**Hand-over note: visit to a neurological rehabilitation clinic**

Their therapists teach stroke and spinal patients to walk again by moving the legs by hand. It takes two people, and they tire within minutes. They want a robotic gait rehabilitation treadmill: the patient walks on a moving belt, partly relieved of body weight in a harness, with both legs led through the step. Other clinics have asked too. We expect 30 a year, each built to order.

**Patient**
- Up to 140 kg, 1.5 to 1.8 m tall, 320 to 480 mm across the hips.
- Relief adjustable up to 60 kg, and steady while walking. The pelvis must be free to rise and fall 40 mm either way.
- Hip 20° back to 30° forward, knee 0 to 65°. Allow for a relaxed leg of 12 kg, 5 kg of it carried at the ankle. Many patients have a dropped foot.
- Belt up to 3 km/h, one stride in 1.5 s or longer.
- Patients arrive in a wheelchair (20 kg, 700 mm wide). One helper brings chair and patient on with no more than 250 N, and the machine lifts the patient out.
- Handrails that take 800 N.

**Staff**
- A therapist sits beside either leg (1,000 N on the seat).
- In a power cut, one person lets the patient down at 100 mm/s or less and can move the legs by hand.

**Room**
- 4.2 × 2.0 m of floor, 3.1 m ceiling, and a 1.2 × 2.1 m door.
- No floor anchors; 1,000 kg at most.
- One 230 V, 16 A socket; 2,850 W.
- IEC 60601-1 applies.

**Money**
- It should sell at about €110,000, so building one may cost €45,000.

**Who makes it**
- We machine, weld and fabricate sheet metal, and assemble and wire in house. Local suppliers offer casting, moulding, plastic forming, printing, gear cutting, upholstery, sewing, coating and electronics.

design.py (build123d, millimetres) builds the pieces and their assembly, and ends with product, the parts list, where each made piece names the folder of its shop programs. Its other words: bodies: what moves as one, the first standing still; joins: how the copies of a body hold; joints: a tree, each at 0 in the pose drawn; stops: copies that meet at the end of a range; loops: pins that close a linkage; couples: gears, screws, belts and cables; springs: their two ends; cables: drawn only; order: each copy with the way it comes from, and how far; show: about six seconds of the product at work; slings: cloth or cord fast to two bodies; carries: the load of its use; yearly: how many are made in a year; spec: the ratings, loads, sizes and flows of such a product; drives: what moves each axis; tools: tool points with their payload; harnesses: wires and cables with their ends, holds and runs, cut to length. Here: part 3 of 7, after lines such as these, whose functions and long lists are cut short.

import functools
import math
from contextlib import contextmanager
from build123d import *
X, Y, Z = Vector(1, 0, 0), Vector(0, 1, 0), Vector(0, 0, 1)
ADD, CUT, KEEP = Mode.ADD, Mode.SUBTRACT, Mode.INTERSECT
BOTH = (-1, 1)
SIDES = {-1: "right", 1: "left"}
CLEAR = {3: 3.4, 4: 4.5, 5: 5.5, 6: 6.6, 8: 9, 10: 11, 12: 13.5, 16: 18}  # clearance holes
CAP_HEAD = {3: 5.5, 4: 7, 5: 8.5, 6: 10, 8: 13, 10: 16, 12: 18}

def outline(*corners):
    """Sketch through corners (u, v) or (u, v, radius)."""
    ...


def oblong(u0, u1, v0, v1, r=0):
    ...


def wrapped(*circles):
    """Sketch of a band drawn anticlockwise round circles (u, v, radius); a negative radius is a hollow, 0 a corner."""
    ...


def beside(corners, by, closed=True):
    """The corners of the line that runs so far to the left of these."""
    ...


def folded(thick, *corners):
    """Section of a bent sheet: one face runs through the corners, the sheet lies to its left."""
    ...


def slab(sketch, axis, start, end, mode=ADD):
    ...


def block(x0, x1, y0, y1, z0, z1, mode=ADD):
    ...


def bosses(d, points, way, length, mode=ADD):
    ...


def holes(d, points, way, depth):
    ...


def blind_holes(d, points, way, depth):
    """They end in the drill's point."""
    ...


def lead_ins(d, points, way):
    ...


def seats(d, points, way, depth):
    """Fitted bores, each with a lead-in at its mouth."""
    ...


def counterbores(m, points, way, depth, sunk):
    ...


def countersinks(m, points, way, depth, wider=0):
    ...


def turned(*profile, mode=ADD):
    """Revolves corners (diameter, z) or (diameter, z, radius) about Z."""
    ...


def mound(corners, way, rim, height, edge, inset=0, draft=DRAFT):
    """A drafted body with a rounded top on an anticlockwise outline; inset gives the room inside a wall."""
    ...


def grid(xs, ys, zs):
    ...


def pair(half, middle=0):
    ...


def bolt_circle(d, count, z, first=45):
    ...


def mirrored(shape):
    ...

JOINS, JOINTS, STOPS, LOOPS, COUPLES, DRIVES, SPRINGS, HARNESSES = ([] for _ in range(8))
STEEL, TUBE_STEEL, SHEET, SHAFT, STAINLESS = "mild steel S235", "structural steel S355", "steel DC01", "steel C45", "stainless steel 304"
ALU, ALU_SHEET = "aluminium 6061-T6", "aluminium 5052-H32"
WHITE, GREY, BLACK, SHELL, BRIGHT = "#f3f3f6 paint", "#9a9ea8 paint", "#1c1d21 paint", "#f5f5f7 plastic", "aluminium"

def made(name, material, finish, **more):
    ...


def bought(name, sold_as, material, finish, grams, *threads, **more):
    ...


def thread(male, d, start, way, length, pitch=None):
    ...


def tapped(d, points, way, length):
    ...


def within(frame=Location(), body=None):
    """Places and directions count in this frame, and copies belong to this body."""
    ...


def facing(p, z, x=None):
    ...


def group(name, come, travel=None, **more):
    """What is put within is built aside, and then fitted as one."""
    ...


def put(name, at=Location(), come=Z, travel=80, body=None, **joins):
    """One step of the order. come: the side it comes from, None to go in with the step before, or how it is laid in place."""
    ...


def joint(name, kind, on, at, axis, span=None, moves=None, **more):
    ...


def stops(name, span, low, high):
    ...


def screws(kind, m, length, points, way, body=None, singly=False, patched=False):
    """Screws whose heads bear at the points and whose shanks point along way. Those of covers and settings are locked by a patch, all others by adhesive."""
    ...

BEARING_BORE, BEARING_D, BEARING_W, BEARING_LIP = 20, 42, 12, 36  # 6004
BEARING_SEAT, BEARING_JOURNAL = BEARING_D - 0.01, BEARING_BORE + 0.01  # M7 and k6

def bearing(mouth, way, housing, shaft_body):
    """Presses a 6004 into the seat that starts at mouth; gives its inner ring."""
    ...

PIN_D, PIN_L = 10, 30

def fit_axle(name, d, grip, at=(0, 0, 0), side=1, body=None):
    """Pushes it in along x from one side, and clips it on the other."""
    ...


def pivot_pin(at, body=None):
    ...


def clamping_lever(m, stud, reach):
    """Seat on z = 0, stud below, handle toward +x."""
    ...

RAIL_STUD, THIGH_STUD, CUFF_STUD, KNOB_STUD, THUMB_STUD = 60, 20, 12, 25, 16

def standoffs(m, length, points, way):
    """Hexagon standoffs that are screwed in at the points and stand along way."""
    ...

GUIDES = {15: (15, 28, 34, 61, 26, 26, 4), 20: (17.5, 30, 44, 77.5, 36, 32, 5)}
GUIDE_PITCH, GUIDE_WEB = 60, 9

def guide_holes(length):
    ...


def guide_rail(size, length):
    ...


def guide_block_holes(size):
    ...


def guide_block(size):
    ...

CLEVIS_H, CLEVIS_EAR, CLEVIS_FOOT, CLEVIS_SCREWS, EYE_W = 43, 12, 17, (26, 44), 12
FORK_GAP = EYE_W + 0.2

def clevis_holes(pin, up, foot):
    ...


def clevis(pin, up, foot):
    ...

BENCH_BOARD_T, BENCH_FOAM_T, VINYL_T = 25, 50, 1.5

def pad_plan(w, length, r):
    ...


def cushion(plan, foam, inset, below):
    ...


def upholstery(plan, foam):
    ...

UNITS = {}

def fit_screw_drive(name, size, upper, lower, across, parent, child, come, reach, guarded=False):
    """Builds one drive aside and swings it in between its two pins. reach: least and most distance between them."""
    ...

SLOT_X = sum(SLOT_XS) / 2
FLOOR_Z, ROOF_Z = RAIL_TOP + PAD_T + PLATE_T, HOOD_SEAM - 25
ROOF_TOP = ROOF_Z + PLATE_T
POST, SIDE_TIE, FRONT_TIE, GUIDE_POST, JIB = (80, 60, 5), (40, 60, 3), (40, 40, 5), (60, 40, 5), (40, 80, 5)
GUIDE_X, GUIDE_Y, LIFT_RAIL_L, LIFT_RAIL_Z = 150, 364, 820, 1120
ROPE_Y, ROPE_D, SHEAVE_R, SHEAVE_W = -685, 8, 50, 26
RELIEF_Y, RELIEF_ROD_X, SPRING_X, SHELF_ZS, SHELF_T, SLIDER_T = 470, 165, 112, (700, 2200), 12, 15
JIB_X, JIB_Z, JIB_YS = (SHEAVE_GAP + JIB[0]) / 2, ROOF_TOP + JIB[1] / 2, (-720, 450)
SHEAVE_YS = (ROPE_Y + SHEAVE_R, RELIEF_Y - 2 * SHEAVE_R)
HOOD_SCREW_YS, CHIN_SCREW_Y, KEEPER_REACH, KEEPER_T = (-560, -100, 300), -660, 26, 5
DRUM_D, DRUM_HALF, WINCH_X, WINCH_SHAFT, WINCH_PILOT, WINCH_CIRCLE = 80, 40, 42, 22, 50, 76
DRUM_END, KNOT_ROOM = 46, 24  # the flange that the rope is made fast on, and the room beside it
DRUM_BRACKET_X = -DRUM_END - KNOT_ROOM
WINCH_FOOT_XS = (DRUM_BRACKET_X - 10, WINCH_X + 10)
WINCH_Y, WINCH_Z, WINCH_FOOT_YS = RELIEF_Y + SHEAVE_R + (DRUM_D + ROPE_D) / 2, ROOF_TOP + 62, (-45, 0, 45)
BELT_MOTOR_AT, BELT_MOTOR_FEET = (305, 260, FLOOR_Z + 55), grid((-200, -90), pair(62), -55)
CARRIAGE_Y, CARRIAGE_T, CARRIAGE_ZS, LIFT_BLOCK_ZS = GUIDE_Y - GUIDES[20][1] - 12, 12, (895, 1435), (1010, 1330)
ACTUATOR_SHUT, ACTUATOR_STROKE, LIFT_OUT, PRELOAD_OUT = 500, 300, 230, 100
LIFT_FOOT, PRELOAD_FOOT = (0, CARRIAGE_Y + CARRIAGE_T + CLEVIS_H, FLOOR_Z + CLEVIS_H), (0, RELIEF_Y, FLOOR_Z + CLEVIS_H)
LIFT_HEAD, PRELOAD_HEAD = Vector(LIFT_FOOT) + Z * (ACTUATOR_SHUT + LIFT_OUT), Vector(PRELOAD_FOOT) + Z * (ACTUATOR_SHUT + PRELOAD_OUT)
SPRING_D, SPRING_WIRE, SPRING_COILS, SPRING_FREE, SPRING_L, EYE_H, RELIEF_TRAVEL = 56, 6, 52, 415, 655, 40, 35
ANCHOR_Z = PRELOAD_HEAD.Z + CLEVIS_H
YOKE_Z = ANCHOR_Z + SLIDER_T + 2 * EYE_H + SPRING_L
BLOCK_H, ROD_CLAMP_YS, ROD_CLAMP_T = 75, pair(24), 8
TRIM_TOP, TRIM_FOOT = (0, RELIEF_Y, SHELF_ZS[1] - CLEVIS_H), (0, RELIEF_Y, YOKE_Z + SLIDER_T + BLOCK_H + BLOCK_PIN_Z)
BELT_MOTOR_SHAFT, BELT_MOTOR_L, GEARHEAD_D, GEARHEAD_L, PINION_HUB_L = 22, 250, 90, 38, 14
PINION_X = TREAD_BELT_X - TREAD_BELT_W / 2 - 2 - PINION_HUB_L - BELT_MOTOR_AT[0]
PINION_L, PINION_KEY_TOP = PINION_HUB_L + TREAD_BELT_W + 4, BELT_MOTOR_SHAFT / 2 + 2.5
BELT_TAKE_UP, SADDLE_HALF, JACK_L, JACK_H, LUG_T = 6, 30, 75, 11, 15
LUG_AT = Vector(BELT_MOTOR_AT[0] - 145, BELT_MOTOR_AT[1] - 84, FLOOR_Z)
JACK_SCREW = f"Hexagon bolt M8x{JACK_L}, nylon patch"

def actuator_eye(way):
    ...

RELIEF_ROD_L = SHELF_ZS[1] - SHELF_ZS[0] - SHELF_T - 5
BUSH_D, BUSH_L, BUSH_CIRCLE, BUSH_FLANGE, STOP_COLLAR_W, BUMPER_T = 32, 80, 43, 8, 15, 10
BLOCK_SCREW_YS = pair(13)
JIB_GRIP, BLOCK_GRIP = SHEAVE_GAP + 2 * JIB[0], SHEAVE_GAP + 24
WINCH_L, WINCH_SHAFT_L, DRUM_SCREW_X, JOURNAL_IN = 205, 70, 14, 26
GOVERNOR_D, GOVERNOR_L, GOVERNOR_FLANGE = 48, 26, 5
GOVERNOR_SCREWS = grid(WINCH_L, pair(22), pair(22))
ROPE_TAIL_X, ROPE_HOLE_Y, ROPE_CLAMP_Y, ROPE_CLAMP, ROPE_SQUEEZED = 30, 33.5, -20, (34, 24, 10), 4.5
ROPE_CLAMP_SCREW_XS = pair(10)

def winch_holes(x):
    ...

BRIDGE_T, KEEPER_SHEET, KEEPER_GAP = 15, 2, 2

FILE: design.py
def fit_belt_motor():
    with within(Pos(BELT_MOTOR_AT)):
        with group("belt motor", [-X * 170, Z * 100, -Y * 400]):
            by = [put("Belt motor"), put("Belt motor rotor", come=None, body="belt motor")]
            put("Belt motor pulley", facing((PINION_X, 0, 0), X, Z), X, body="belt motor")
            screws("Set", 6, 8, [(PINION_X + PINION_HUB_L / 2, 0, PINION_KEY_TOP + 8)], -Z, "belt motor")
        screws("Cap", 8, 16, [Vector(p) + Z * 5 for p in BELT_MOTOR_FEET], -Z, singly=True)
        joint("belt motor", "hinge", "frame", (0, 0, 0), -X)
    put(JACK_SCREW, facing((LUG_AT.X, BELT_MOTOR_AT[1] - SADDLE_HALF - JACK_L, FLOOR_Z + JACK_H), -Y), -Y, JACK_L + 5)
    # The belt is endless: it hangs on the roller as that goes in, and the screw draws it tight
    COUPLES.append({"follows": "belt motor", "drive": "belt", "between": ["Belt motor pulley-1", "Roller pulley-1"], "belt": put("Drive belt", come="wound")})
    DRIVES.append({"joint": "belt", "by": by, "rated": 32, "peak": 64, "speed": 1500})


def stand_actuator(name, foot, head, toward, come):
    clevis(foot, Z, toward)
    by = [put("Linear actuator", foot, come, body=f"{name} actuator"), put("Linear actuator rod", head, None, body=f"{name} rod")]
    pivot_pin(foot)
    UNITS[name] = {"by": by, "foot": foot}


def pin_actuator(name, head, out, **more):
    by, span = UNITS[name]["by"], [-out, ACTUATOR_STROKE - out]
    pivot_pin(head, name)
    joint(name, "slide", "frame", head, Z, span, **more)
    joint(f"{name} actuator", "hinge", "frame", UNITS[name]["foot"], X)
    joint(f"{name} rod", "slide", f"{name} actuator", head, Z, span)
    LOOPS.append({"between": [f"{name} rod", name], "at": head, "axis": X})
    stops(name, span, by, by)
    DRIVES.append({"joint": name, "by": by, "rated": 6000, "peak": 6000, "speed": 5, "brake": True})


def fit_rope_pulley(name, at, axle, grip, on, come):
    with within(Pos(at), on):
        with group(name, come, 120), within(body=name):
            wheel = put("Rope pulley", facing((0, 0, 0), X))
            for s in BOTH:
                bearing((s * SHEAVE_W / 2, 0, 0), X * -s, wheel, on)
                put("Pulley spacer", facing((s * SHEAVE_W / 2, 0, 0), X * s), X * s, 20, on)
        fit_axle(axle, BEARING_BORE, grip, side=-1)
        joint(name, "hinge", on, (0, 0, 0), X)


def fit_relief():
    for name, z, way in (("preload", ANCHOR_Z, Z), ("relief", YOKE_Z, -Z)):
        with within(Pos(0, RELIEF_Y, z), name), group(name, Y, 300):
            put("Spring plate")
            put("Linear ball bush", grid(pair(RELIEF_ROD_X), 0, SLIDER_T))
            screws("Cap", 5, 20, [Vector(p) + X * x for x in pair(RELIEF_ROD_X) for p in bolt_circle(BUSH_CIRCLE, 4, SLIDER_T + BUSH_FLANGE)], -Z)
            put("Eye bolt", [facing((x, 0, SLIDER_T * (way.Z > 0)), way, X) for x in pair(SPRING_X)], way)
            if name == "preload":
                clevis((0, 0, -CLEVIS_H), -Z, Y)
            else:
                put("Pulley block", (0, 0, SLIDER_T + BLOCK_H))
                screws("Cap", 8, 30, grid(0, BLOCK_SCREW_YS, 0), Z)
                joint(name, "slide", "frame", (0, 0, 0), Z, list(pair(RELIEF_TRAVEL)))
                fit_rope_pulley("moving pulley", (0, 0, SLIDER_T + BLOCK_H), "Block axle", BLOCK_GRIP, name, Y)
    # The lower stops take the springs when the rope is slack; the upper ones take a hoisted patient, past the drive and its load cell.
    top, collars, bumpers = YOKE_Z + SLIDER_T + BUSH_FLANGE, [], []
    for z, way in ((top - BUSH_L - RELIEF_TRAVEL, -Z), (top + RELIEF_TRAVEL, Z)):
        places = [facing(p, way, X) for p in grid(pair(RELIEF_ROD_X), RELIEF_Y, z)]
        collars += put("Stop collar", [at * Pos(0, 0, BUMPER_T) for at in places], Y)
        bumpers += put("Bumper ring", places, Y, glue=collars[-2:])
    rods = put("Guide rod", grid(pair(RELIEF_ROD_X), RELIEF_Y, SHELF_ZS[0] + SHELF_T), Z, RELIEF_ROD_L)
    JOINS.extend([collar, rod, "clamp"] for collar, rod in zip(collars, 2 * rods))
    put("Rod clamp", grid(pair(RELIEF_ROD_X), RELIEF_Y, SHELF_ZS[1]), travel=30, clamp=rods)
    stops("relief", pair(RELIEF_TRAVEL), *[["Linear ball bush-3", bumper] for bumper in bumpers[::2]])


def fit_weight_relief():
    with group("relief guides", Y, 300):
        fit_relief()
    screws("Cap", 8, 25, grid(pair(RELIEF_ROD_X), RELIEF_Y, SHELF_ZS[0]), Z)
    screws("Cap", 6, 20, grid(pair(RELIEF_ROD_X), [RELIEF_Y + y for y in ROD_CLAMP_YS], SHELF_ZS[1] - ROD_CLAMP_T), Z)
    stand_actuator("preload", PRELOAD_FOOT, PRELOAD_HEAD, Y, [Y * 300])
    pin_actuator("preload", PRELOAD_HEAD, PRELOAD_OUT)
    clevis(TRIM_TOP, -Z, X)
    fit_screw_drive("relief", "Short", TRIM_TOP, TRIM_FOOT, -Y, "frame", "relief", [X * 50, Y * 300], pair(RELIEF_TRAVEL, TRIM_TOP[2] - TRIM_FOOT[2]))
    for at, body in ((TRIM_TOP, "frame"), (TRIM_FOOT, "relief")):
        with within(facing(at, Z, Y)):
            pivot_pin((0, 0, 0), body)
    DRIVES.append({"joint": "relief", "by": UNITS["relief"]["by"], "rated": 540, "peak": 1500, "speed": 330})
    for x in pair(SPRING_X):
        low = Vector(x, RELIEF_Y, ANCHOR_Z + SLIDER_T + EYE_H)
        SPRINGS.append({"copy": put("Relief spring", low, Y), "from": ["preload", low], "to": ["relief", low + Z * SPRING_L]})
    for name, y, axle in zip(("front pulley", "rear pulley"), SHEAVE_YS, ("Load pin", "Jib axle")):
        fit_rope_pulley(name, (0, y, JIB_Z), axle, JIB_GRIP, "frame", Z)
    put("Rope keeper", grid(0, SHEAVE_YS, ROOF_TOP + JIB[1]))
    screws("Button", 5, 8, grid(pair(JIB_X), SHEAVE_YS, ROOF_TOP + JIB[1] + KEEPER_SHEET), -Z)
    screws("Cap", 5, 12, [(-JIB_GRIP / 2 - KEEPER_T, SHEAVE_YS[0] + KEEPER_REACH, JIB_Z)], X)
    with within(Pos(0, WINCH_Y, WINCH_Z)):
        with group("winch", Z, 150):
            put("Winch bracket", (WINCH_X, 0, 0))
            by = [put("Winch gear motor", (WINCH_X + 20, 0, 0), X, 120), put("Winch output shaft", (WINCH_X + 20, 0, 0), None, body="winch")]
            screws("Cap", 8, 25, winch_holes(WINCH_X + 9), X)
            put("Lowering governor", (WINCH_X + 20, 0, 0), X, 30)
            screws("Cap", 4, 12, [Vector(at) + X * (WINCH_X + 20 + GOVERNOR_FLANGE) for at in GOVERNOR_SCREWS], -X)
            with group("drum", -X, 80), within(body="winch"):
                drum = put("Winch drum", facing((0, 0, 0), X, Z))
                journal = put("Drum journal", facing((-DRUM_END, 0, 0), -X), -X, 40, press=drum)
                with within(facing((-DRUM_END, 0, 0), X, Z) * Pos(ROPE_TAIL_X, ROPE_CLAMP_Y, 0)):
                    put("Rope clamp", come=-Z, travel=20)
                    screws("Cap", 6, 20, grid(ROPE_CLAMP_SCREW_XS, 0, -ROPE_CLAMP[2]), Z)
                with group("drum bracket", -X, 30), within(body="frame"):
                    cheek = put("Drum bracket", Pos(DRUM_BRACKET_X, 0, 0) * Rot(0, 0, 180))
                    JOINS.append([bearing((DRUM_BRACKET_X, 0, 0), -X, cheek, "winch"), journal, "press"])
            screws("Set", 8, 25, [(DRUM_SCREW_X, 0, -WINCH_SHAFT / 2 - 25)], Z, "winch")
        screws("Cap", 8, 25, grid(WINCH_FOOT_XS, WINCH_FOOT_YS, ROOF_Z - WINCH_Z), Z)
        joint("winch", "hinge", "frame", (0, 0, 0), X)
    UNITS["winch"] = {"by": by}


# ---------------------------------------------------------------- pelvis carrier
# At the inner stops the hip pads are 279 apart, and the thigh cuffs, rods and combs of the two legs still pass each other.
HIP_X, HIP_Y, HIP_Z, HIP_X_RANGE = 368, -667, 1150, (265, 400)
BEAM_HALF, BEAM_Y, BEAM_T, BEAM_ZS, BEAM_END_T = 536, -172, 20, (1240, 1420), 12
WIDTH_RAIL_ZS, WIDTH_RAIL_L, WIDTH_RAIL_X, WIDTH_BLOCK_DX = (1268, 1392), 400, 330, 32
LEAD_Z, LEAD_Y, LEAD_IN, LEAD_JOURNAL, WIDTH_STOP_Z, WIDTH_NUT_HALF = 1350, BEAM_Y - 14, 45, 10, 1312, 20
SLIDE_Y, SLIDE_T = BEAM_Y - GUIDES[15][1], 15
LINK_L, LINK_H, LINK_T, LINK_TAIL, LINK_ZS, BRACKET_REACH, BRACKET_T = 410, 50, 20, 29, (1270, 1390), 32, 20
LINK_Y = CARRIAGE_Y - BRACKET_REACH
LINK_MIDDLE = sum(LINK_ZS) / 2
LINK_BUSH_D, LINK_BUSH_FLANGE, SPREADER_BAR, SPREADER_BAR_AT = 23, 1.5, 30, 140

BRACKET_X = SLOT_X + LINK_T / 2 + LINK_BUSH_FLANGE + 0.1 + BRACKET_T / 2
BRACKET_SCREW_ZS, LINK_BEVEL = (-30, 0, 30), 10
# the bevels on the links' tails lie flat on the carriage and the beam at this angle
FLOAT = math.degrees(math.atan2(LINK_H / 2, LINK_TAIL) - math.acos(BRACKET_REACH / math.hypot(LINK_H / 2, LINK_TAIL)))
GAS_FOOT, GAS_HEAD = Vector(0, CARRIAGE_Y - CLEVIS_H, 955), Vector(0, LINK_Y - SPREADER_BAR_AT, LINK_ZS[0] - SPREADER_BAR / 2 - CLEVIS_H)
BACK_PAD, BACK_PAD_Y, BACK_PAD_Z, BACK_FOAM_T, BACK_PLATE_T, BACK_STEM_ZS = (200, 190, 35), -535, 1335, 25, 8, (1272, 1398)
LIP_SCREW_XS = (-480, -280, -90, 90, 280, 480)
BEAM_END_SCREW_ZS = (1260, 1315, 1400)
LIFT_GUIDE, WIDTH_GUIDE = f"profile rail and carriages 20, standard, {LIFT_RAIL_L} long, 17.8 kN", f"profile rail and carriages 15, standard, {WIDTH_RAIL_L} long, 11.4 kN"


@bought("Lift rail", LIFT_GUIDE, "bearing steel", "ground steel", 1810)
def make_lift_rail():
    return guide_rail(20, LIFT_RAIL_L)


@bought("Lift rail block", LIFT_GUIDE, "bearing steel", "ground steel", 300, *tapped(5, guide_block_holes(20), -Z, 7))
def make_lift_rail_block():
    return guide_block(20)


@bought("Width rail", WIDTH_GUIDE, "bearing steel", "ground steel", 580)
def make_width_rail():
    return guide_rail(15, WIDTH_RAIL_L)


@bought("Width rail block", WIDTH_GUIDE, "bearing steel", "ground steel", 180, *tapped(4, guide_block_holes(15), -Z, 7))
def make_width_rail_block():
    return guide_block(15)


def lift_block_screws(y):
    return [(x + v, y, z + u) for x in pair(GUIDE_X) for z in LIFT_BLOCK_ZS for u, v, _ in guide_block_holes(20)]


def bracket_screws(y):
    return grid(pair(BRACKET_X), y, [LINK_MIDDLE + z for z in BRACKET_SCREW_ZS])


@made("Lift carriage", ALU, BRIGHT)
def make_lift_carriage():
    with BuildPart() as p:
        slab(oblong(*pair(BRACKET_X + 12), *CARRIAGE_ZS, 15), Y, 0, CARRIAGE_T)
        slab(oblong(-95, 95, 1100, 1340, 30), Y, 0, CARRIAGE_T, CUT)
        holes(CLEAR[5], lift_block_screws(0), Y, CARRIAGE_T)
        holes(CLEAR[8], bracket_screws(0), Y, CARRIAGE_T)
        holes(6, [(0, 0, p.Z) for p in clevis_holes(GAS_FOOT, -Y, -Z) + clevis_holes(LIFT_HEAD, Y, Z)], Y, CARRIAGE_T)
    return p.part


@made("Link bracket", ALU, BRIGHT)
def make_link_bracket():
    """Its foot lies on y = 0, the pivots stand toward +y."""
    half = (LINK_ZS[1] - LINK_ZS[0]) / 2
    with BuildPart() as p:
        slab(outline((0, -half - 25), (BRACKET_REACH + 22, -half - 25, 20), (BRACKET_REACH + 22, half + 25, 20), (0, half + 25)), X, *pair(BRACKET_T / 2))
        seats(20, grid(BRACKET_T / 2, BRACKET_REACH, pair(half)), -X, BRACKET_T)
        holes(8, grid(0, 0, BRACKET_SCREW_ZS), Y, 24)
        holes(6, grid(0, BRACKET_REACH, pair(half)), Y, 22)
    return p.part


SPREADER_BAR_YS = (-SPREADER_BAR_AT - 54, -SPREADER_BAR_AT + 16)
SPREADER_BAR_SCREW_YS = (SPREADER_BAR_YS[0] + 14, SPREADER_BAR_YS[1] - 14)


@made("Parallel link", ALU, WHITE)
def make_parallel_link():
    half, tip = LINK_H / 2, LINK_TAIL + LINK_BEVEL * math.tan(math.radians(FLOAT))
    tail = [(LINK_TAIL, -half), (tip, LINK_BEVEL - half), (tip, half - LINK_BEVEL), (LINK_TAIL, half)]
    with BuildPart() as p:
        slab(outline(*tail, *[(-LINK_L - y, -z) for y, z in tail]), X, *pair(LINK_T / 2))
        seats(LINK_BUSH_D, grid(LINK_T / 2, (0, -LINK_L), 0), -X, LINK_T)
        holes(CLEAR[8], grid(-LINK_T, SPREADER_BAR_SCREW_YS, 0), X, 2 * LINK_T)
    return p.part


@made("Link cross bar", ALU, BRIGHT)
def make_link_cross_bar():
    half = SLOT_X - LINK_T / 2
    with BuildPart() as p:
        block(-half, half, *SPREADER_BAR_YS, *pair(SPREADER_BAR / 2))
        for s in BOTH:
            holes(8, grid(s * half, SPREADER_BAR_SCREW_YS, 0), X * -s, 21)
        holes(6, grid(0, [-SPREADER_BAR_AT - y for y in CLEVIS_SCREWS], -SPREADER_BAR / 2), Z, 15)
    return p.part


@bought("Link bush", "flanged composite bush 20 x 23 x 21.5", "bronze", "bronze", 18)
def make_link_bush():
    with BuildPart() as p:
        turned((20.06, -LINK_T), (LINK_BUSH_D + 0.04, -LINK_T), (LINK_BUSH_D + 0.04, 0), (30, 0), (30, LINK_BUSH_FLANGE), (20.06, LINK_BUSH_FLANGE))
    return p.part


LINK_SHAFT_L = 436


@bought("Link shaft", f"hardened and ground shaft 20 h6 x {LINK_SHAFT_L}", "hardened shaft steel", "chrome", 1070)
def make_link_shaft():
    half = LINK_SHAFT_L / 2
    with BuildPart() as p:
        turned((0, -half), (18, -half), (20, 1 - half), (20, half - 1), (18, half), (0, half))
    return p.part


# With the links level it pushes about 1750 N on an arm of 151, and so carries the 60 kg of pelvis and legs.
# With the links on their upper stop it is fully out: there its pins go in and come out without load.
GAS_OPEN, GAS_STROKE = 307.1, 60
GAS_SPRING = f"gas spring 14/28, stroke {GAS_STROKE}, 1600 N, low friction, for continuous cycling, with filling valve; threaded eyes set to {GAS_OPEN}"


@bought("Gas spring tube", GAS_SPRING, "steel", "black paint", 380)
def make_gas_spring_tube():
    with BuildPart() as p:
        turned((0, 18), (28, 18, 4), (28, 215, 2), (14.1, 215), (14.1, 100 + GAS_STROKE + 15), (24.1, 100 + GAS_STROKE + 15), (24.1, 100), (0, 100))
        actuator_eye(1)
    return p.part


@bought("Gas spring rod", GAS_SPRING, "steel", "chrome", 200)
def make_gas_spring_rod():
    end = 100 + GAS_STROKE - GAS_OPEN
    with BuildPart() as p:
        turned((0, end), (24, end), (24, end + 15), (14, end + 15), (14, -18), (0, -18))
        actuator_eye(-1)
    return p.part


def width_stops(y):
    inner, outer = HIP_X_RANGE[0] - WIDTH_NUT_HALF - CAP_HEAD[6] / 2, HIP_X_RANGE[1] + WIDTH_NUT_HALF + CAP_HEAD[6] / 2
    return grid((-inner, -outer, inner, outer), y, WIDTH_STOP_Z)


@made("Pelvis beam", ALU, BRIGHT)
def make_pelvis_beam():
    with BuildPart() as p:
        block(-BEAM_HALF, BEAM_HALF, 0, BEAM_T, *BEAM_ZS)
        holes(4, grid([x + dx for x in pair(WIDTH_RAIL_X) for dx in guide_holes(WIDTH_RAIL_L)], 0, WIDTH_RAIL_ZS), Y, 11)
        counterbores(8, bracket_screws(0), Y, BEAM_T, 8.5)
        holes(6, width_stops(0) + grid(0, 0, pair(15, LEAD_Z)), Y, 15)
        holes(CLEAR[8], grid(0, 0, BACK_STEM_ZS), Y, BEAM_T)
        for s, z in zip(BOTH, BEAM_ZS):
            holes(6, grid(s * BEAM_HALF, BEAM_T / 2, BEAM_END_SCREW_ZS), X * -s, 18)
            holes(5, grid(LIP_SCREW_XS, BEAM_T / 2, z), Z * -s, 13)
    return p.part


BEAM_LIP_T = 3


@made("Beam lip", ALU_SHEET, WHITE)
def make_beam_lip():
    with BuildPart() as p:
        slab(oblong(0.5 - BEAM_HALF, BEAM_HALF - 0.5, SLIDE_Y + 2 - BEAM_Y, BEAM_T, 2), Z, *pair(BEAM_LIP_T / 2))
        holes(CLEAR[5], grid(LIP_SCREW_XS, BEAM_T / 2, -2), Z, 4)
    return p.part


@made("Beam end plate", ALU, WHITE)
def make_beam_end_plate():
    with BuildPart() as p:
        slab(oblong(-48, BEAM_T, BEAM_ZS[0] - 3, BEAM_ZS[1] + 3, 10), X, *pair(BEAM_END_T / 2))
        holes(CLEAR[6], grid(-BEAM_END_T, BEAM_T / 2, BEAM_END_SCREW_ZS), X, 2 * BEAM_END_T)
        holes(LEAD_JOURNAL + 2, [(-BEAM_END_T, LEAD_Y - BEAM_Y, LEAD_Z)], X, 2 * BEAM_END_T)
    return p.part


@made("Centre bearing block", ALU, BRIGHT)
def make_centre_bearing_block():
    with BuildPart() as p:
        block(-LEAD_IN, LEAD_IN, -25, 0, -25, 25)
        for s in BOTH:
            holes(LEAD_JOURNAL + 2, [(s * LEAD_IN, LEAD_Y - BEAM_Y, 0)], X * -s, 16)
        holes(CLEAR[6], grid(0, 0, pair(15)), -Y, 25)
    return p.part


@bought("Lead screw bush", "flanged composite bush 10 x 12 x 12", "bronze", "bronze", 4)
def make_lead_screw_bush():
    with BuildPart() as p:
        turned((LEAD_JOURNAL + 0.05, -11), (LEAD_JOURNAL + 2.04, -11), (LEAD_JOURNAL + 2.04, 0), (18, 0), (18, 1), (LEAD_JOURNAL + 0.05, 1))
    return p.part


LEAD_SCREW, WIDTH_LEAD, HANDWHEEL_X = "lead screw and block nut Tr16 x 4, self-locking, ends machined", 4, BEAM_HALF + BEAM_END_T + 2
WIDTH_NUT_SCREWS = grid(pair(12), SLIDE_Y - LEAD_Y, (-52, 14))


@bought("Width lead screw", LEAD_SCREW, "steel", "bright steel", 720)
def make_width_lead_screw():
    start, end = LEAD_IN + 1.1, BEAM_HALF - 1.1
    with BuildPart() as p:
        turned((0, start - 12), (LEAD_JOURNAL, start - 12), (LEAD_JOURNAL, start), (16, start), (16, end), (LEAD_JOURNAL, end), (LEAD_JOURNAL, HANDWHEEL_X + 22), (0, HANDWHEEL_X + 22))
        block(LEAD_JOURNAL / 2 - 1, 10, -5, 5, HANDWHEEL_X + 2, HANDWHEEL_X + 14, CUT)
    return p.part


@bought("Width nut", LEAD_SCREW, "bronze", "bronze", 320, *tapped(4, WIDTH_NUT_SCREWS, Y, 8))
def make_width_nut():
    with BuildPart() as p:
        block(*pair(WIDTH_NUT_HALF), SLIDE_Y - LEAD_Y, BEAM_Y - LEAD_Y - 1, -58, 20)
        holes(16.1, [(-WIDTH_NUT_HALF, 0, 0)], X, 2 * WIDTH_NUT_HALF)
        holes(4, WIDTH_NUT_SCREWS, Y, 8)
    return p.part


@bought("Handwheel", "disc handwheel 115 with handle, bore 10", "bakelite", "black plastic", 230, thread(False, 6, (16, 0, 8), -X, 11))
def make_handwheel():
    with BuildPart() as p:
        turned((0, 24), (LEAD_JOURNAL, 24), (LEAD_JOURNAL, 0), (32, 0), (32, 16), (64, 16, 3), (68, 26), (115, 26, 7), (115, 44, 7), (94, 44, 2), (88, 35), (0, 35))
        with Locations((0, 42, 0)):
            add(Solid.revolve(Plane.XZ * outline((0, 34), (6, 34), (6, 48), (9, 50), (11, 108, 5), (0, 108)), 360, Axis.Z))
        holes(6, [(0, 0, 8)], X, 20)
    return p.part


# The pad slides from 80 to 150 behind the hip axis, so that every patient's hip joints can be brought onto it.
BACK_TRAVEL, BACK_STEM_D, BACK_ROD_D, BACK_ROD_L, BACK_CLAMP_IN = (-25, 45), 40, 16, 135, 25
BACK_REACH = BEAM_Y - BACK_PAD_Y - BACK_PLATE_T
BACK_STEM_L = BACK_REACH - BACK_TRAVEL[1] - 1
BACK_CLAMP_AT = BACK_STEM_L - BACK_CLAMP_IN
BACK_KEY_ZS = [BACK_REACH - BACK_CLAMP_AT - travel for travel in BACK_TRAVEL]


@made("Back pad stem", ALU, BRIGHT)
def make_back_pad_stem():
    with BuildPart() as p:
        bosses(BACK_STEM_D, [(0, 0, 0)], Z, BACK_STEM_L)
        holes(8, [(0, 0, 0)], Z, 22)
        blind_holes(BACK_ROD_D + 0.1, [(0, 0, BACK_STEM_L)], -Z, BACK_ROD_L + 5)
        lead_ins(BACK_ROD_D + 0.1, [(0, 0, BACK_STEM_L)], -Z)
        holes(6, [(0, 0, BACK_CLAMP_AT)], X, BACK_STEM_D)
        holes(8, [(0, 0, BACK_CLAMP_AT)], -X, BACK_STEM_D)
    return p.part


@made("Back pad rod", SHAFT, "nickel")
def make_back_pad_rod():
    """Cold-drawn bar; the ends of its keyway are the pad's stops."""
    with BuildPart() as p:
        bosses(BACK_ROD_D, [(0, 0, 0)], Z, BACK_ROD_L)
        holes(8, [(0, 0, 0)], Z, 18)
        slab(wrapped(*[(0, z, ROD_KEY / 2) for z in BACK_KEY_ZS]), X, *pair(ROD_KEY_DEEP, BACK_ROD_D / 2), CUT)
    return p.part


@bought("Back pad clamping lever", "adjustable clamping lever M8 x 20, lever 63 mm", "zinc", "black paint", 75, thread(True, 8, (0, 0, 0), -Z, THIGH_STUD))
def make_back_pad_clamping_lever():
    return clamping_lever(8, THIGH_STUD, 63)


@made("Back pad plate", ALU, BLACK)
def make_back_pad_plate():
    with BuildPart() as p:
        slab(outline(*beside(pad_plan(*BACK_PAD), VINYL_T)), Z, -BACK_PLATE_T, 0)
        countersinks(8, grid(0, [z - BACK_PAD_Z for z in BACK_STEM_ZS], 0), -Z, BACK_PLATE_T)
    return p.part


@made("Back pad foam", "foam", "grey foam")
def make_back_pad_foam():
    with BuildPart() as p:
        add(cushion(pad_plan(*BACK_PAD), BACK_FOAM_T, VINYL_T, 0))
    return p.part


@made("Back pad cover", "leather", "#22262e leather")
def make_back_pad_cover():
    return upholstery(pad_plan(*BACK_PAD), BACK_FOAM_T)


def fit_link_shafts(y, way):
    put("Link shaft", [facing((0, y, z), X) for z in LINK_ZS], X, LINK_SHAFT_L + 10)
    screws("Set", 6, 12, grid(pair(BRACKET_X), y + 22 * way, LINK_ZS), Y * -way, singly=True)


def fit_carrier():
    stand_actuator("pelvis lift", LIFT_FOOT, LIFT_HEAD, -Y, [-Y * 150, Z * 200, X * 600])
    for x in pair(GUIDE_X):
        with within(facing((x, GUIDE_Y, LIFT_RAIL_Z), -Y, Z)):
            put("Lift rail", travel=40)
            screws("Cap", 5, 18, grid(guide_holes(LIFT_RAIL_L), 0, GUIDE_WEB), -Z, singly=True)
            for z in LIFT_BLOCK_ZS:
                put("Lift rail block", (z - LIFT_RAIL_Z, 0, 0), X, LIFT_RAIL_Z + LIFT_RAIL_L / 2 + 50 - z, "pelvis lift")
    with within(body="pelvis lift"):
        with group("carriage", [-Y * 60, Z * 80, -Y * 420]):
            plate = put("Lift carriage", (0, CARRIAGE_Y, 0))
            put("Link bracket", [Pos(x, CARRIAGE_Y, LINK_MIDDLE) * Rot(180, 0, 0) for x in pair(BRACKET_X)], -Y)
            screws("Cap", 8, 30, bracket_screws(CARRIAGE_Y + CARRIAGE_T), -Y)
            clevis(LIFT_HEAD, Y, Z)
            clevis(GAS_FOOT, -Y, -Z)
            for name, z in zip(("pelvis float", "upper links"), LINK_ZS):
                with within(Pos(0, LINK_Y, z), name), group(name, -Y, 80):
                    put("Link cross bar")
                    for s in BOTH:
                        link = put("Parallel link", Pos(s * SLOT_X, 0, 0) * Rot(0, 90 - 90 * s, 0), X * s)
                        put("Link bush", [facing((s * (SLOT_X + LINK_T / 2), y, 0), X * s) for y in (0, -LINK_L)], X * s, press=link)
                        screws("Cap", 8, 35, grid(s * (SLOT_X + LINK_T / 2), SPREADER_BAR_SCREW_YS, 0), X * -s)
                    if name == "pelvis float":
                        clevis(GAS_HEAD - Vector(0, LINK_Y, z), -Z, -Y)
            fit_link_shafts(LINK_Y, -1)
            length = (GAS_HEAD - GAS_FOOT).length
            with within(facing(GAS_HEAD, GAS_FOOT - GAS_HEAD, X)):
                put("Gas spring tube", come=Y, travel=40, body="gas spring")
                put("Gas spring rod", (0, 0, length), None, body="gas spring rod")
            pivot_pin(GAS_HEAD, "pelvis float")
            pivot_pin(GAS_FOOT)
        screws("Cap", 5, 18, lift_block_screws(CARRIAGE_Y), Y, singly=True)
    # The lift's low end is for short patients: the legs are shortened first, and the left handrail is set straight.
    short = {f"{side} {link} length": travel for side in SIDES.values() for link, travel in (("thigh", THIGH_TRAVEL), ("shank", SHANK_TRAVEL))}
    pin_actuator("pelvis lift", LIFT_HEAD, LIFT_OUT, after=short | {"left handrail.turn": HANDRAIL_POSE[1][1]})
    joint("pelvis float", "hinge", "pelvis lift", (0, LINK_Y, LINK_ZS[0]), -X, [-FLOAT, FLOAT])
    stops("pelvis float", (-FLOAT, FLOAT), ["Parallel link-1", plate], ["Parallel link-1", plate])
    joint("upper links", "hinge", "pelvis lift", (0, LINK_Y, LINK_ZS[1]), -X)
    joint("pelvis", "hinge", "pelvis float", (0, LINK_Y - LINK_L, LINK_ZS[0]), X)
    LOOPS.append({"between": ["upper links", "pelvis"], "at": (0, LINK_Y - LINK_L, LINK_ZS[1]), "axis": X})
    joint("gas spring", "hinge", "pelvis float", GAS_HEAD, X)
    joint("gas spring rod", "slide", "gas spring", GAS_HEAD, (GAS_FOOT - GAS_HEAD).normalized(), [GAS_OPEN - GAS_STROKE - length, GAS_OPEN - length])
    LOOPS.append({"between": ["gas spring rod", "pelvis lift"], "at": GAS_FOOT, "axis": X})
    SPRINGS.append({"copy": "Gas spring rod-1", "from": ["pelvis lift", GAS_FOOT], "to": ["pelvis float", GAS_HEAD]})


def fit_back_pad():
    clamp_y = BEAM_Y - BACK_CLAMP_AT
    put("Back pad stem", [facing((0, BEAM_Y, z), -Y, X) for z in BACK_STEM_ZS], -Y)
    screws("Cap", 8, 35, grid(0, BEAM_Y + BEAM_T, BACK_STEM_ZS), -Y)
    rods = put("Back pad rod", [facing((0, BEAM_Y - BACK_REACH, z), Y, X) for z in BACK_STEM_ZS], -Y, BACK_ROD_L, "back pad")
    keys = put("Key screw", [facing((BACK_ROD_D / 2 - ROD_KEY_DEEP + 0.2 + KEY_SCREW_L, clamp_y, z), X) for z in BACK_STEM_ZS], X, 20)
    levers = put("Back pad clamping lever", [facing((-BACK_ROD_D / 2 - THIGH_STUD, clamp_y, z), -X, Y) for z in BACK_STEM_ZS], -X, 30)
    with within(facing((0, BACK_PAD_Y, BACK_PAD_Z), -Y, X), "back pad"):
        plate = put("Back pad plate")
        screws("Countersunk", 8, 20, grid(0, [z - BACK_PAD_Z for z in BACK_STEM_ZS], 0), -Z)
        put("Back pad cover", glue=(put("Back pad foam", glue=plate), plate))
    # It is set while the empty harness hangs clear above it, and the bent legs clear of the belt.
    bent = {f"{SIDES[s]} {link}": to - now for s in BOTH for link, to, now in zip(("hip", "knee"), (-6, 78), POSE[s]) if to != now}
    joint("back pad", "slide", "pelvis", (0, clamp_y, BACK_STEM_ZS[1]), Y, list(BACK_TRAVEL), holds_by=[levers[1], rods[1]], after=bent | {"winch": -245, "pelvis lift": -190})
    stops("back pad", BACK_TRAVEL, [keys[1], rods[1]], [keys[1], rods[1]])


def fit_pelvis():
    with within(body="pelvis"):
        with group("pelvis beam", -Y, 100):
            put("Pelvis beam", (0, BEAM_Y, 0))
            put("Link bracket", grid(pair(BRACKET_X), BEAM_Y + BEAM_T, LINK_MIDDLE), Y)
            screws("Cap", 8, 30, bracket_screws(BEAM_Y + 8.5), Y)
            centre = put("Centre bearing block", (0, BEAM_Y, LEAD_Z), -Y)
            screws("Cap", 6, 35, grid(0, BEAM_Y - 25, pair(15, LEAD_Z)), Y)
            limits = screws("Cap", 6, 10, width_stops(BEAM_Y), Y)
            for s, side in SIDES.items():
                arm, wheel, out = f"{side} hip width", f"{side} handwheel", X * s
                for z in WIDTH_RAIL_ZS:
                    with within(facing((0, BEAM_Y, z), -Y, out)):
                        put("Width rail", (WIDTH_RAIL_X, 0, 0))
                        screws("Cap", 4, 16, grid([WIDTH_RAIL_X + x for x in guide_holes(WIDTH_RAIL_L)], 0, GUIDE_WEB), -Z)
                        put("Width rail block", grid(pair(WIDTH_BLOCK_DX, HIP_X), 0, 0), X, 260, arm)
                put("Lead screw bush", facing((s * LEAD_IN, LEAD_Y, LEAD_Z), out), out, 20, press=centre)
                spindle = put("Width lead screw", facing((0, LEAD_Y, LEAD_Z), out, Z * s), out, 20, wheel)
                nut = put("Width nut", (s * HIP_X, LEAD_Y, LEAD_Z), None, body=arm)
                with group(f"{side} beam end", out, 60):
                    end = put("Beam end plate", (s * (BEAM_HALF + BEAM_END_T / 2), BEAM_Y, 0))
                    put("Lead screw bush", facing((s * BEAM_HALF, LEAD_Y, LEAD_Z), -out), -out, 20, press=end)
                screws("Cap", 6, 25, grid(s * (BEAM_HALF + BEAM_END_T), BEAM_Y + BEAM_T / 2, BEAM_END_SCREW_ZS), -out)
                with within(facing((s * HANDWHEEL_X, LEAD_Y, LEAD_Z), out, Z * s), wheel):
                    put("Handwheel")
                    screws("Set", 6, 12, [(LEAD_JOURNAL / 2 + 11, 0, 8)], -X)
                span, straight = [x - HIP_X for x in HIP_X_RANGE], {f"{side} handrail.turn": s * HANDRAIL_POSE[s][1]}
                joint(wheel, "hinge", "pelvis", (s * BEAM_HALF, LEAD_Y, LEAD_Z), -out, [x * 360 / WIDTH_LEAD for x in span], after=straight)
                joint(arm, "slide", "pelvis", (s * HIP_X, LEAD_Y, LEAD_Z), out, span, after=straight)
                stops(arm, span, [nut, limits[1 + s]], [nut, limits[2 + s]])
                COUPLES.append({"follows": arm, "drive": wheel, "ratio": WIDTH_LEAD / 360, "between": [nut, spindle], "unit": True})
            for s, z in zip(BOTH, BEAM_ZS):
                put("Beam lip", (0, BEAM_Y, z + 1.5 * s), Z * s)
                screws("Button", 5, 10, grid(LIP_SCREW_XS, BEAM_Y + BEAM_T / 2, z + 3 * s), Z * -s)
            fit_back_pad()
        fit_link_shafts(LINK_Y - LINK_L, 1)


# ---------------------------------------------------------------- hip arm (origin on the hip axis)
POSE = {-1: (-6, 48), 1: (13, 10)}  # flexion of hip and knee, right and left
HIP_RANGE, KNEE_RANGE = (-25, 40), (0, 80)
ARM_L = SLIDE_Y - SLIDE_T - HIP_Y
ARM_IN, CHEEK_T, ARM_TOP, HIP_COVER_WALL, HIP_COVER_GAP, HOOD_SHEET = 62, 14, 300, 2.5, 12, 2
ARM_OUT = ARM_IN + CHEEK_T
HIP_COVER_OUT = ARM_OUT + HIP_COVER_GAP + HIP_COVER_WALL
ARM_CREASE, ARM_BROW, ARM_NOSE = (217, 90), (355, ARM_TOP), (62, 54)
CHEEK_SCREW_ZS, HIP_COVER_SCREWS, NOSE_BAR = (118, 185, 252), ((75, -5), (255, 25), (415, 235)), (ARM_NOSE[0] + HOOD_SHEET + 10, 20)
HIP_PIVOT, HIP_EYE, HIP_FORK_Y = Vector(0, ARM_L - CLEVIS_H, 170), Vector(0, 60, -98), 40
ENCODER_D, ENCODER_T, ENCODER_CIRCLE = 58, 9, 50
JOINT_SHAFT_D, JOINT_COLLAR_D, CROSS_PIN_D, DOWEL_D, CHEEK_DOWEL_ZS = 25, 30, 6, 5, (138, 212)
HIP_PAD_D, HIP_PAD_T = 60, 35
SENSOR_BOARD, SENSOR_BOARD_HOLES, BOARD_T, BOARD_LIFT = (80, 34), grid(pair(36), 0, 0), 1.6, 8
HIP_BOARD_Z, HIP_GROMMET, ARM_TOP_SCREW_XS = 278, (0, 398, ARM_TOP), pair(48)
GROMMET_HOLE, GLAND_HOLE, HIP_TIES = 23, 33, ((250, 3), (295, 120), (98, -10), (322, 139))
NOSE_SLOPE = math.degrees(math.atan2(ARM_CREASE[1] - ARM_NOSE[1], ARM_CREASE[0] - ARM_NOSE[0]))
STRAP_LOOP = Pos(0, *ARM_NOSE) * Rot(NOSE_SLOPE, 0, 0) * Pos(0, 55, 0)  # on the top cover, over a second nose bar
LOOP_BAR = STRAP_LOOP * Pos(0, 0, -HOOD_SHEET - 10) * Rot(-90, 0, 0)
NOSE_BARS = (NOSE_BAR, (LOOP_BAR.position.Y, LOOP_BAR.position.Z))


def encoder_holes(x):
    return [(x, u, v) for u, v, _ in bolt_circle(ENCODER_CIRCLE, 4, 0)][::2]


def slide_plate_screws(y):
    return [(x + u, y, z + v - HIP_Z) for x in pair(WIDTH_BLOCK_DX) for z in WIDTH_RAIL_ZS for u, v, _ in guide_block_holes(15)]


def width_nut_screws(y):
    return [(x, y, z + LEAD_Z - HIP_Z) for x, _, z in WIDTH_NUT_SCREWS]


@made("Slide plate", ALU, WHITE)
def make_slide_plate():
    with BuildPart() as p:
        slab(oblong(-ARM_OUT, ARM_OUT, 95, ARM_TOP - HOOD_SHEET, 3), Y, 0, SLIDE_T)
        for s in BOTH:
            slab(oblong(*pair(17, s * ARM_OUT), ARM_TOP - 12, ARM_TOP + 20, 7), Y, 0, SLIDE_T, CUT)
        holes(CLEAR[4], slide_plate_screws(0), Y, SLIDE_T)
        counterbores(4, width_nut_screws(0), Y, SLIDE_T, 4.5)
        counterbores(6, grid(pair(ARM_IN + CHEEK_T / 2), SLIDE_T, CHEEK_SCREW_ZS), -Y, SLIDE_T, 6.5)
        holes(DOWEL_D, grid(pair(ARM_IN + CHEEK_T / 2), 0, CHEEK_DOWEL_ZS), Y, SLIDE_T)
        holes(6, grid(0, 0, [HIP_PIVOT.Z + z for z in CLEVIS_SCREWS]), Y, SLIDE_T)
        holes(3, [(x, 0, HIP_BOARD_Z) for x, _, _ in SENSOR_BOARD_HOLES], Y, SLIDE_T)
        holes(4, grid(ARM_TOP_SCREW_XS, SLIDE_T / 2, ARM_TOP - HOOD_SHEET), -Z, 11)
    return p.part


@made("Left hip cheek", ALU, WHITE)
def make_left_hip_cheek():
    with BuildPart() as p:
        slab(outline((-32, -34, 30), (268, -12, 60), (ARM_L, 100), (ARM_L, 272), (362, 272, 25), (228, 74, 70), (-32, 27, 30)), X, ARM_IN, ARM_OUT)
        bosses(18, [(ARM_IN, *NOSE_BARS[1])], X, CHEEK_T)
        slab(outline((280, 40, 16), (425, 125, 16), (425, 205, 16), (365, 205, 16)), X, ARM_IN, ARM_OUT, CUT)
        slab(outline((105, -8, 11), (225, 2, 11), (225, 52, 11), (105, 33, 11)), X, ARM_IN, ARM_OUT, CUT)
        holes(BEARING_LIP, [(ARM_IN, 0, 0)], X, CHEEK_T)
        seats(BEARING_SEAT, [(ARM_IN, 0, 0)], X, BEARING_W)
        holes(3, encoder_holes(ARM_IN), X, CHEEK_T)
        holes(4, [(ARM_IN, *at) for at in HIP_COVER_SCREWS + HIP_TIES], X, CHEEK_T)
        holes(CLEAR[6], [(ARM_IN, *at) for at in NOSE_BARS], X, CHEEK_T)
        holes(6, grid(ARM_IN + CHEEK_T / 2, ARM_L, CHEEK_SCREW_ZS), -Y, 17)
        blind_holes(DOWEL_D, grid(ARM_IN + CHEEK_T / 2, ARM_L, CHEEK_DOWEL_ZS), -Y, 12)
    return p.part


@made("Right hip cheek", ALU, WHITE)
def make_right_hip_cheek():
    return mirrored(make_left_hip_cheek())


NOSE_SCREW_XS = pair(30)


@made("Hip nose bar", ALU, BRIGHT)
def make_hip_nose_bar():
    with BuildPart() as p:
        Box(2 * ARM_IN, 20, 20)
        for s in BOTH:
            holes(6, [(s * ARM_IN, 0, 0)], X * -s, 17)
        holes(4, grid(NOSE_SCREW_XS, -10, 0), Y, 11)
    return p.part


def hip_cover_body(inset):
    plan = [(-42, -44, 38), (272, -24, 70), (520, 118, 20), (520, ARM_TOP, 20), (*ARM_BROW, 35), (*ARM_CREASE, 60), (-42, 36, 38)]
    return mound(plan, X, ARM_IN - 10, HIP_COVER_OUT - ARM_IN + 10, 10, inset)


@made("Left hip cover", "ABS", SHELL)
def make_left_hip_cover():
    with BuildPart() as p:
        add(hip_cover_body(0))
        add(hip_cover_body(HIP_COVER_WALL), mode=CUT)
        block(ARM_IN - 1, 2 * ARM_OUT, -100, ARM_L + SLIDE_T - 1, -100, 2 * ARM_TOP, KEEP)
        holes(CLEAR[4], [(ARM_OUT, *at) for at in HIP_COVER_SCREWS], X, 30)
    return p.part


@made("Right hip cover", "ABS", SHELL)
def make_right_hip_cover():
    return mirrored(make_left_hip_cover())


@bought("Hip pad", f"round self-adhesive pad {HIP_PAD_D} x {HIP_PAD_T}, skinned polyurethane foam", "foam", "#f0efe8 foam", 25)
def make_hip_pad():
    with BuildPart() as p:
        turned((0, 0), (HIP_PAD_D, 0), (HIP_PAD_D, HIP_PAD_T, 10), (0, HIP_PAD_T))
    return p.part


@made("Hip top cover", ALU_SHEET, WHITE)
def make_hip_top_cover():
    with BuildPart() as p:
        slab(folded(HOOD_SHEET, (ARM_L + SLIDE_T, ARM_TOP), (*ARM_BROW, 35), (*ARM_CREASE, 60), (*ARM_NOSE, 4), (ARM_NOSE[0], 5)), X, *pair(ARM_IN - 2))
        holes(CLEAR[4], grid(ARM_TOP_SCREW_XS, ARM_L + SLIDE_T / 2, ARM_TOP), -Z, HOOD_SHEET)
        holes(CLEAR[4], grid(NOSE_SCREW_XS, ARM_NOSE[0], NOSE_BAR[1]), Y, HOOD_SHEET)
        holes(GLAND_HOLE, [HIP_GROMMET], -Z, HOOD_SHEET)
        holes(CLEAR[4], [(STRAP_LOOP * Pos(x, 0, 0)).position for x in NOSE_SCREW_XS], -Z.rotate(Axis.X, NOSE_SLOPE), HOOD_SHEET)
    return p.part


LOOP_FOOT_T, ANCHOR_BAR, ANCHOR_REACH, ANCHOR_Y, ANCHOR_BAR_Z, ANCHOR_LEAN = 3, 5, 30, 104.6, 92, 52.8


@bought("Strap anchor", "anchor plate with lug M6, holes 60 apart, 2 kN", "stainless steel", "stainless steel", 40,
        thread(False, 6, (0, ANCHOR_Y + ANCHOR_BAR / 2 + 0.5, ANCHOR_BAR_Z), Y, 4))
def make_strap_anchor():
    """Its foot lies on the hip arm's sloping top, and its lug stands upright."""
    lug = ANCHOR_Y + ANCHOR_BAR / 2 + 0.5
    with BuildPart() as p:
        add(STRAP_LOOP * Solid.extrude(oblong(-36, 36, -8, 6, 4), Z * LOOP_FOOT_T))
        slab(wrapped((0, ANCHOR_BAR_Z, 7), (-12, STRAP_LOOP.position.Z + 1, 0), (12, STRAP_LOOP.position.Z + 1, 0)), Y, lug, lug + 4)
        holes(6, [(0, lug, ANCHOR_BAR_Z)], Y, 4)
        holes(CLEAR[4], [(STRAP_LOOP * Pos(x, 0, 0)).position for x in NOSE_SCREW_XS], Z.rotate(Axis.X, NOSE_SLOPE), LOOP_FOOT_T)
    return p.part


@bought("Strap loop", "welded triangle loop 5 with eye 6, for 45 webbing, 2 kN", "stainless steel", "stainless steel", 24)
def make_strap_loop():
    """Its eye lies at the origin; it is turned toward the strap before its screw is drawn up."""
    path = Plane.XZ * wrapped((0, 0, 4), *[(x, ANCHOR_REACH - 5, 5) for x in pair(STRAP_W / 2)[::-1]]).outer_wire()
    with BuildPart() as p:
        sweep(Face(Wire.make_circle(ANCHOR_BAR / 2, Plane(path @ 0, z_dir=path % 0))), path)
        bosses(15, [(0, -ANCHOR_BAR / 2 - 0.5, 0)], Y, ANCHOR_BAR + 1)
        holes(6.4, [(0, -ANCHOR_BAR, 0)], Y, 2 * ANCHOR_BAR)
    return p.part


def make_grommet(bore, hole, sheet, high):
    """The sheet's outer face lies on z = 0."""
    with BuildPart() as p:
        turned((bore, -sheet - 3), (hole, -sheet - 3), (hole + 3, -sheet), (hole, -sheet), (hole, 0), (1.2 * hole, 0), (1.2 * hole, high, 2), (bore, high))
    return p.part


for grommet, *grommet_sizes in (("Chin grommet", 27.5, GLAND_HOLE, 3, 10), ("Hip grommet", 27.5, GLAND_HOLE, 2, 10), ("Thigh grommet", 20.5, GROMMET_HOLE, 2, 7)):
    bought(grommet, "strain relief grommet, bore {}, hole {}, panel {}, collar {}".format(*grommet_sizes), "rubber EPDM", "black rubber", grommet_sizes[3] - 1)(functools.partial(make_grommet, *grommet_sizes))


ENCODER = "absolute magnetic hollow-shaft encoder, bore 20, 5 V, analogue output"


@bought("Joint encoder", ENCODER, "aluminium", "black plastic", 35)
def make_joint_encoder():
    """Its seat lies on x = 0."""
    with BuildPart() as p:
        bosses(ENCODER_D, [(0, 0, 0)], X, ENCODER_T)
        holes(27.5, [(0, 0, 0)], X, ENCODER_T)
        counterbores(3, [(ENCODER_T, u, v) for u, v, _ in bolt_circle(ENCODER_CIRCLE, 4, 0)], -X, ENCODER_T, 4)
    return p.part


@bought("Joint encoder ring", ENCODER, "steel", "bright steel", 14)
def make_joint_encoder_ring():
    with BuildPart() as p:
        bosses(26.5, [(0, 0, 0)], X, ENCODER_T)
        holes(BEARING_BORE + 0.05, [(0, 0, 0)], X, ENCODER_T)
    return p.part


def bare_board(size, screw_holes):
    with BuildPart() as p:
        slab(oblong(*pair(size[0] / 2), *pair(size[1] / 2)), Z, 0, BOARD_T)
        holes(3.2, screw_holes, Z, BOARD_T)
    return p.part


@made("Sensor board", "FR4", "green")
def make_sensor_board():
    return bare_board(SENSOR_BOARD, SENSOR_BOARD_HOLES)


def fit_board(name, at, points):
    with within(at * Pos(0, 0, BOARD_LIFT)):
        standoffs(3, BOARD_LIFT, [Vector(p) - Z * BOARD_LIFT for p in points], Z)
        board = put(name, travel=15)
        screws("Button", 3, 6, [Vector(p) + Z * BOARD_T for p in points], -Z)
    return board


# ---------------------------------------------------------------- upper thigh (origin on the hip axis)
THIGH_L, THIGH_TRAVEL = 500, 160
BAR, BAR_X, BAR_ZS, HEAD_R, HEAD_LOW, HEAD_SCREW_Z = 30, 26, (-305, -20), 22, -32, -26
BAR_SCREW_ZS, BAR_STOP_Z = (-55, -100), -288
LEVER_HALF, BAR_OUT = BAR_X - BAR / 2, BAR_X + BAR / 2


def joint_shaft(shoulders, ends, hub):
    """The link, so wide to either side, is pressed on up to the collar; a cross pin locks it along and about the shaft."""
    (a, b), (low, high), seat, free = shoulders, ends, JOINT_SHAFT_D + 0.04, JOINT_SHAFT_D - 0.5
    with BuildPart() as p:
        turned((0, low), (BEARING_BORE - 1, low), (BEARING_JOURNAL, low + 0.5), (BEARING_JOURNAL, a), (free, a), (free, -hub - 5), (JOINT_COLLAR_D, -hub - 5), (JOINT_COLLAR_D, -hub),
               (seat, -hub), (seat, hub), (free, hub + 1), (free, b), (BEARING_JOURNAL, b), (BEARING_JOURNAL, high - 0.5), (BEARING_BORE - 1, high), (0, high))
        holes(CROSS_PIN_D, [(0, -JOINT_SHAFT_D, 0)], Y, 2 * JOINT_SHAFT_D)
    return p.part


@made("Hip shaft", "stainless steel 303", "stainless steel")
def make_hip_shaft():
    return joint_shaft(pair(ARM_IN), (-ARM_IN - BEARING_W, ARM_OUT + ENCODER_T), BAR_OUT)


@made("Hip lever", ALU, "black anodised aluminium")
def make_hip_lever():
    with BuildPart() as p:
        slab(wrapped((0, 0, HEAD_R), (-23, -25, -9), (-1, -114, 13), (HIP_EYE.Y, HIP_EYE.Z, 13)), X, *pair(LEVER_HALF))
        block(*pair(FORK_GAP / 2), HIP_FORK_Y, 80, -150, 0, CUT)
        holes(JOINT_SHAFT_D, [(-BAR, 0, 0)], X, 2 * BAR)
        holes(PIN_D, [HIP_EYE - X * BAR], X, 2 * BAR)
        holes(CLEAR[6], grid(-BAR, 0, BAR_SCREW_ZS), X, 2 * BAR)
        holes(CROSS_PIN_D, [(0, -HEAD_R, 0)], Y, 3 * HEAD_R)
    return p.part


def thigh_bar():
    """Drawn bar, h11; turned round, it serves the other leg."""
    slab(oblong(*pair(BAR / 2), *pair(BAR / 2), 4), Z, *BAR_ZS)
    holes(4, [(0, -BAR / 2, HEAD_SCREW_Z)], Y, BAR)
    holes(6, [(0, -BAR / 2, BAR_STOP_Z)], Y, BAR)


@made("Inner thigh bar", ALU, BRIGHT)
def make_inner_thigh_bar():
    with BuildPart() as p:
        thigh_bar()
        counterbores(6, grid(-BAR / 2, 0, BAR_SCREW_ZS), X, BAR, 14)
    return p.part

@made("Outer thigh bar", ALU, BRIGHT)
def make_outer_thigh_bar():
    """The clamping lever bears on its outer face, which is unbroken."""
    with BuildPart() as p:
        thigh_bar()
        holes(6, grid(-BAR / 2, 0, BAR_SCREW_ZS), X, 17)
    return p.part


@made("Thigh head", ALU, WHITE)
def make_thigh_head():
    with BuildPart() as p:
        slab(outline((-HEAD_R, HEAD_LOW), (HEAD_R, HEAD_LOW), (HEAD_R, 30, 16), (-HEAD_R, 30, 16)), X, *pair(BAR / 2))
        slab(oblong(*pair(BAR / 2 + 0.15), HEAD_LOW - 10, BAR_ZS[1] + 4.5, 4.5), X, -BAR, BAR, CUT)
        holes(JOINT_SHAFT_D, [(-BAR, 0, 0)], X, 2 * BAR)
        countersinks(4, [(0, -HEAD_R, HEAD_SCREW_Z)], Y, 10)
    return p.part


RELEASE_GRIP = 2 * LEVER_HALF + 0.2  # the nut seats on the shoulder, and doesn't pinch the fork


@bought("Release pin", f"shoulder pin {PIN_D} h6 x {RELEASE_GRIP}, hardened and ground, with knob, M8 end", "bearing steel", "black plastic", 45, thread(True, 8, (0, 0, -RELEASE_GRIP), -Z, 12))
def make_release_pin():
    with BuildPart() as p:
        turned((0, -RELEASE_GRIP - 12), (8, -RELEASE_GRIP - 12), (8, -RELEASE_GRIP), (PIN_D, -RELEASE_GRIP), (PIN_D, 0), (14, 0), (14, 22), (25, 26, 2), (25, 40, 4), (0, 40))
    return p.part


# ---------------------------------------------------------------- lower thigh and shell (origin on the knee axis)
SLEEVE_IN, SLEEVE_FRONT, SLEEVE_BACK, SLEEVE_ZS, THIGH_PLATE_T = BAR_OUT + 0.25, -BAR / 2 - 0.1, 21, (37, 304), 8
SLEEVE_OUT, PLATE_FACE = SLEEVE_IN + CHEEK_T, SLEEVE_FRONT - THIGH_PLATE_T
PLATE_SCREWS = grid(pair(SLEEVE_IN + CHEEK_T / 2), PLATE_FACE, (60, 140, 215, 295))
PLATE_DOWEL_ZS = (88, 250)
THIGH_CLAMP_Z, THIGH_CUFF_Z, CUFF_SCREW_DZ = 282, 125, 11
KNEE_PIVOT, KNEE_LEVER, KNEE_LEVER_RISE = Vector(0, PLATE_FACE - CLEVIS_H, 315), 70, 25
KNEE_EYE = Vector(0, -KNEE_LEVER, 0).rotate(Axis.X, -KNEE_LEVER_RISE)
KNEE_BOARD_AT = (36, PLATE_FACE, 82)
SHELL_WALL, SHELL_RIM, SHELL_TOP, SHELL_LOW, SHELL_FRONT = 2.5, 14, 345, -110, -150
SHELL_HALF = SLEEVE_OUT + SHELL_WALL
SHELL_LINE = [(-75, SHELL_TOP, 60), (SHELL_FRONT, 305, 36), (SHELL_FRONT, 128, 160), (-100, 35, 160), (-88, SHELL_LOW, 46)]
SPINE_T, SPINE_HALF, SPINE_INSET, SPINE_SCREW_X, SPINE_FOOT_Z = 2, 32, SHELL_WALL + 1.5, 24, 268
SHELL_SIDE_SCREWS = ((6, 70), (6, 215))
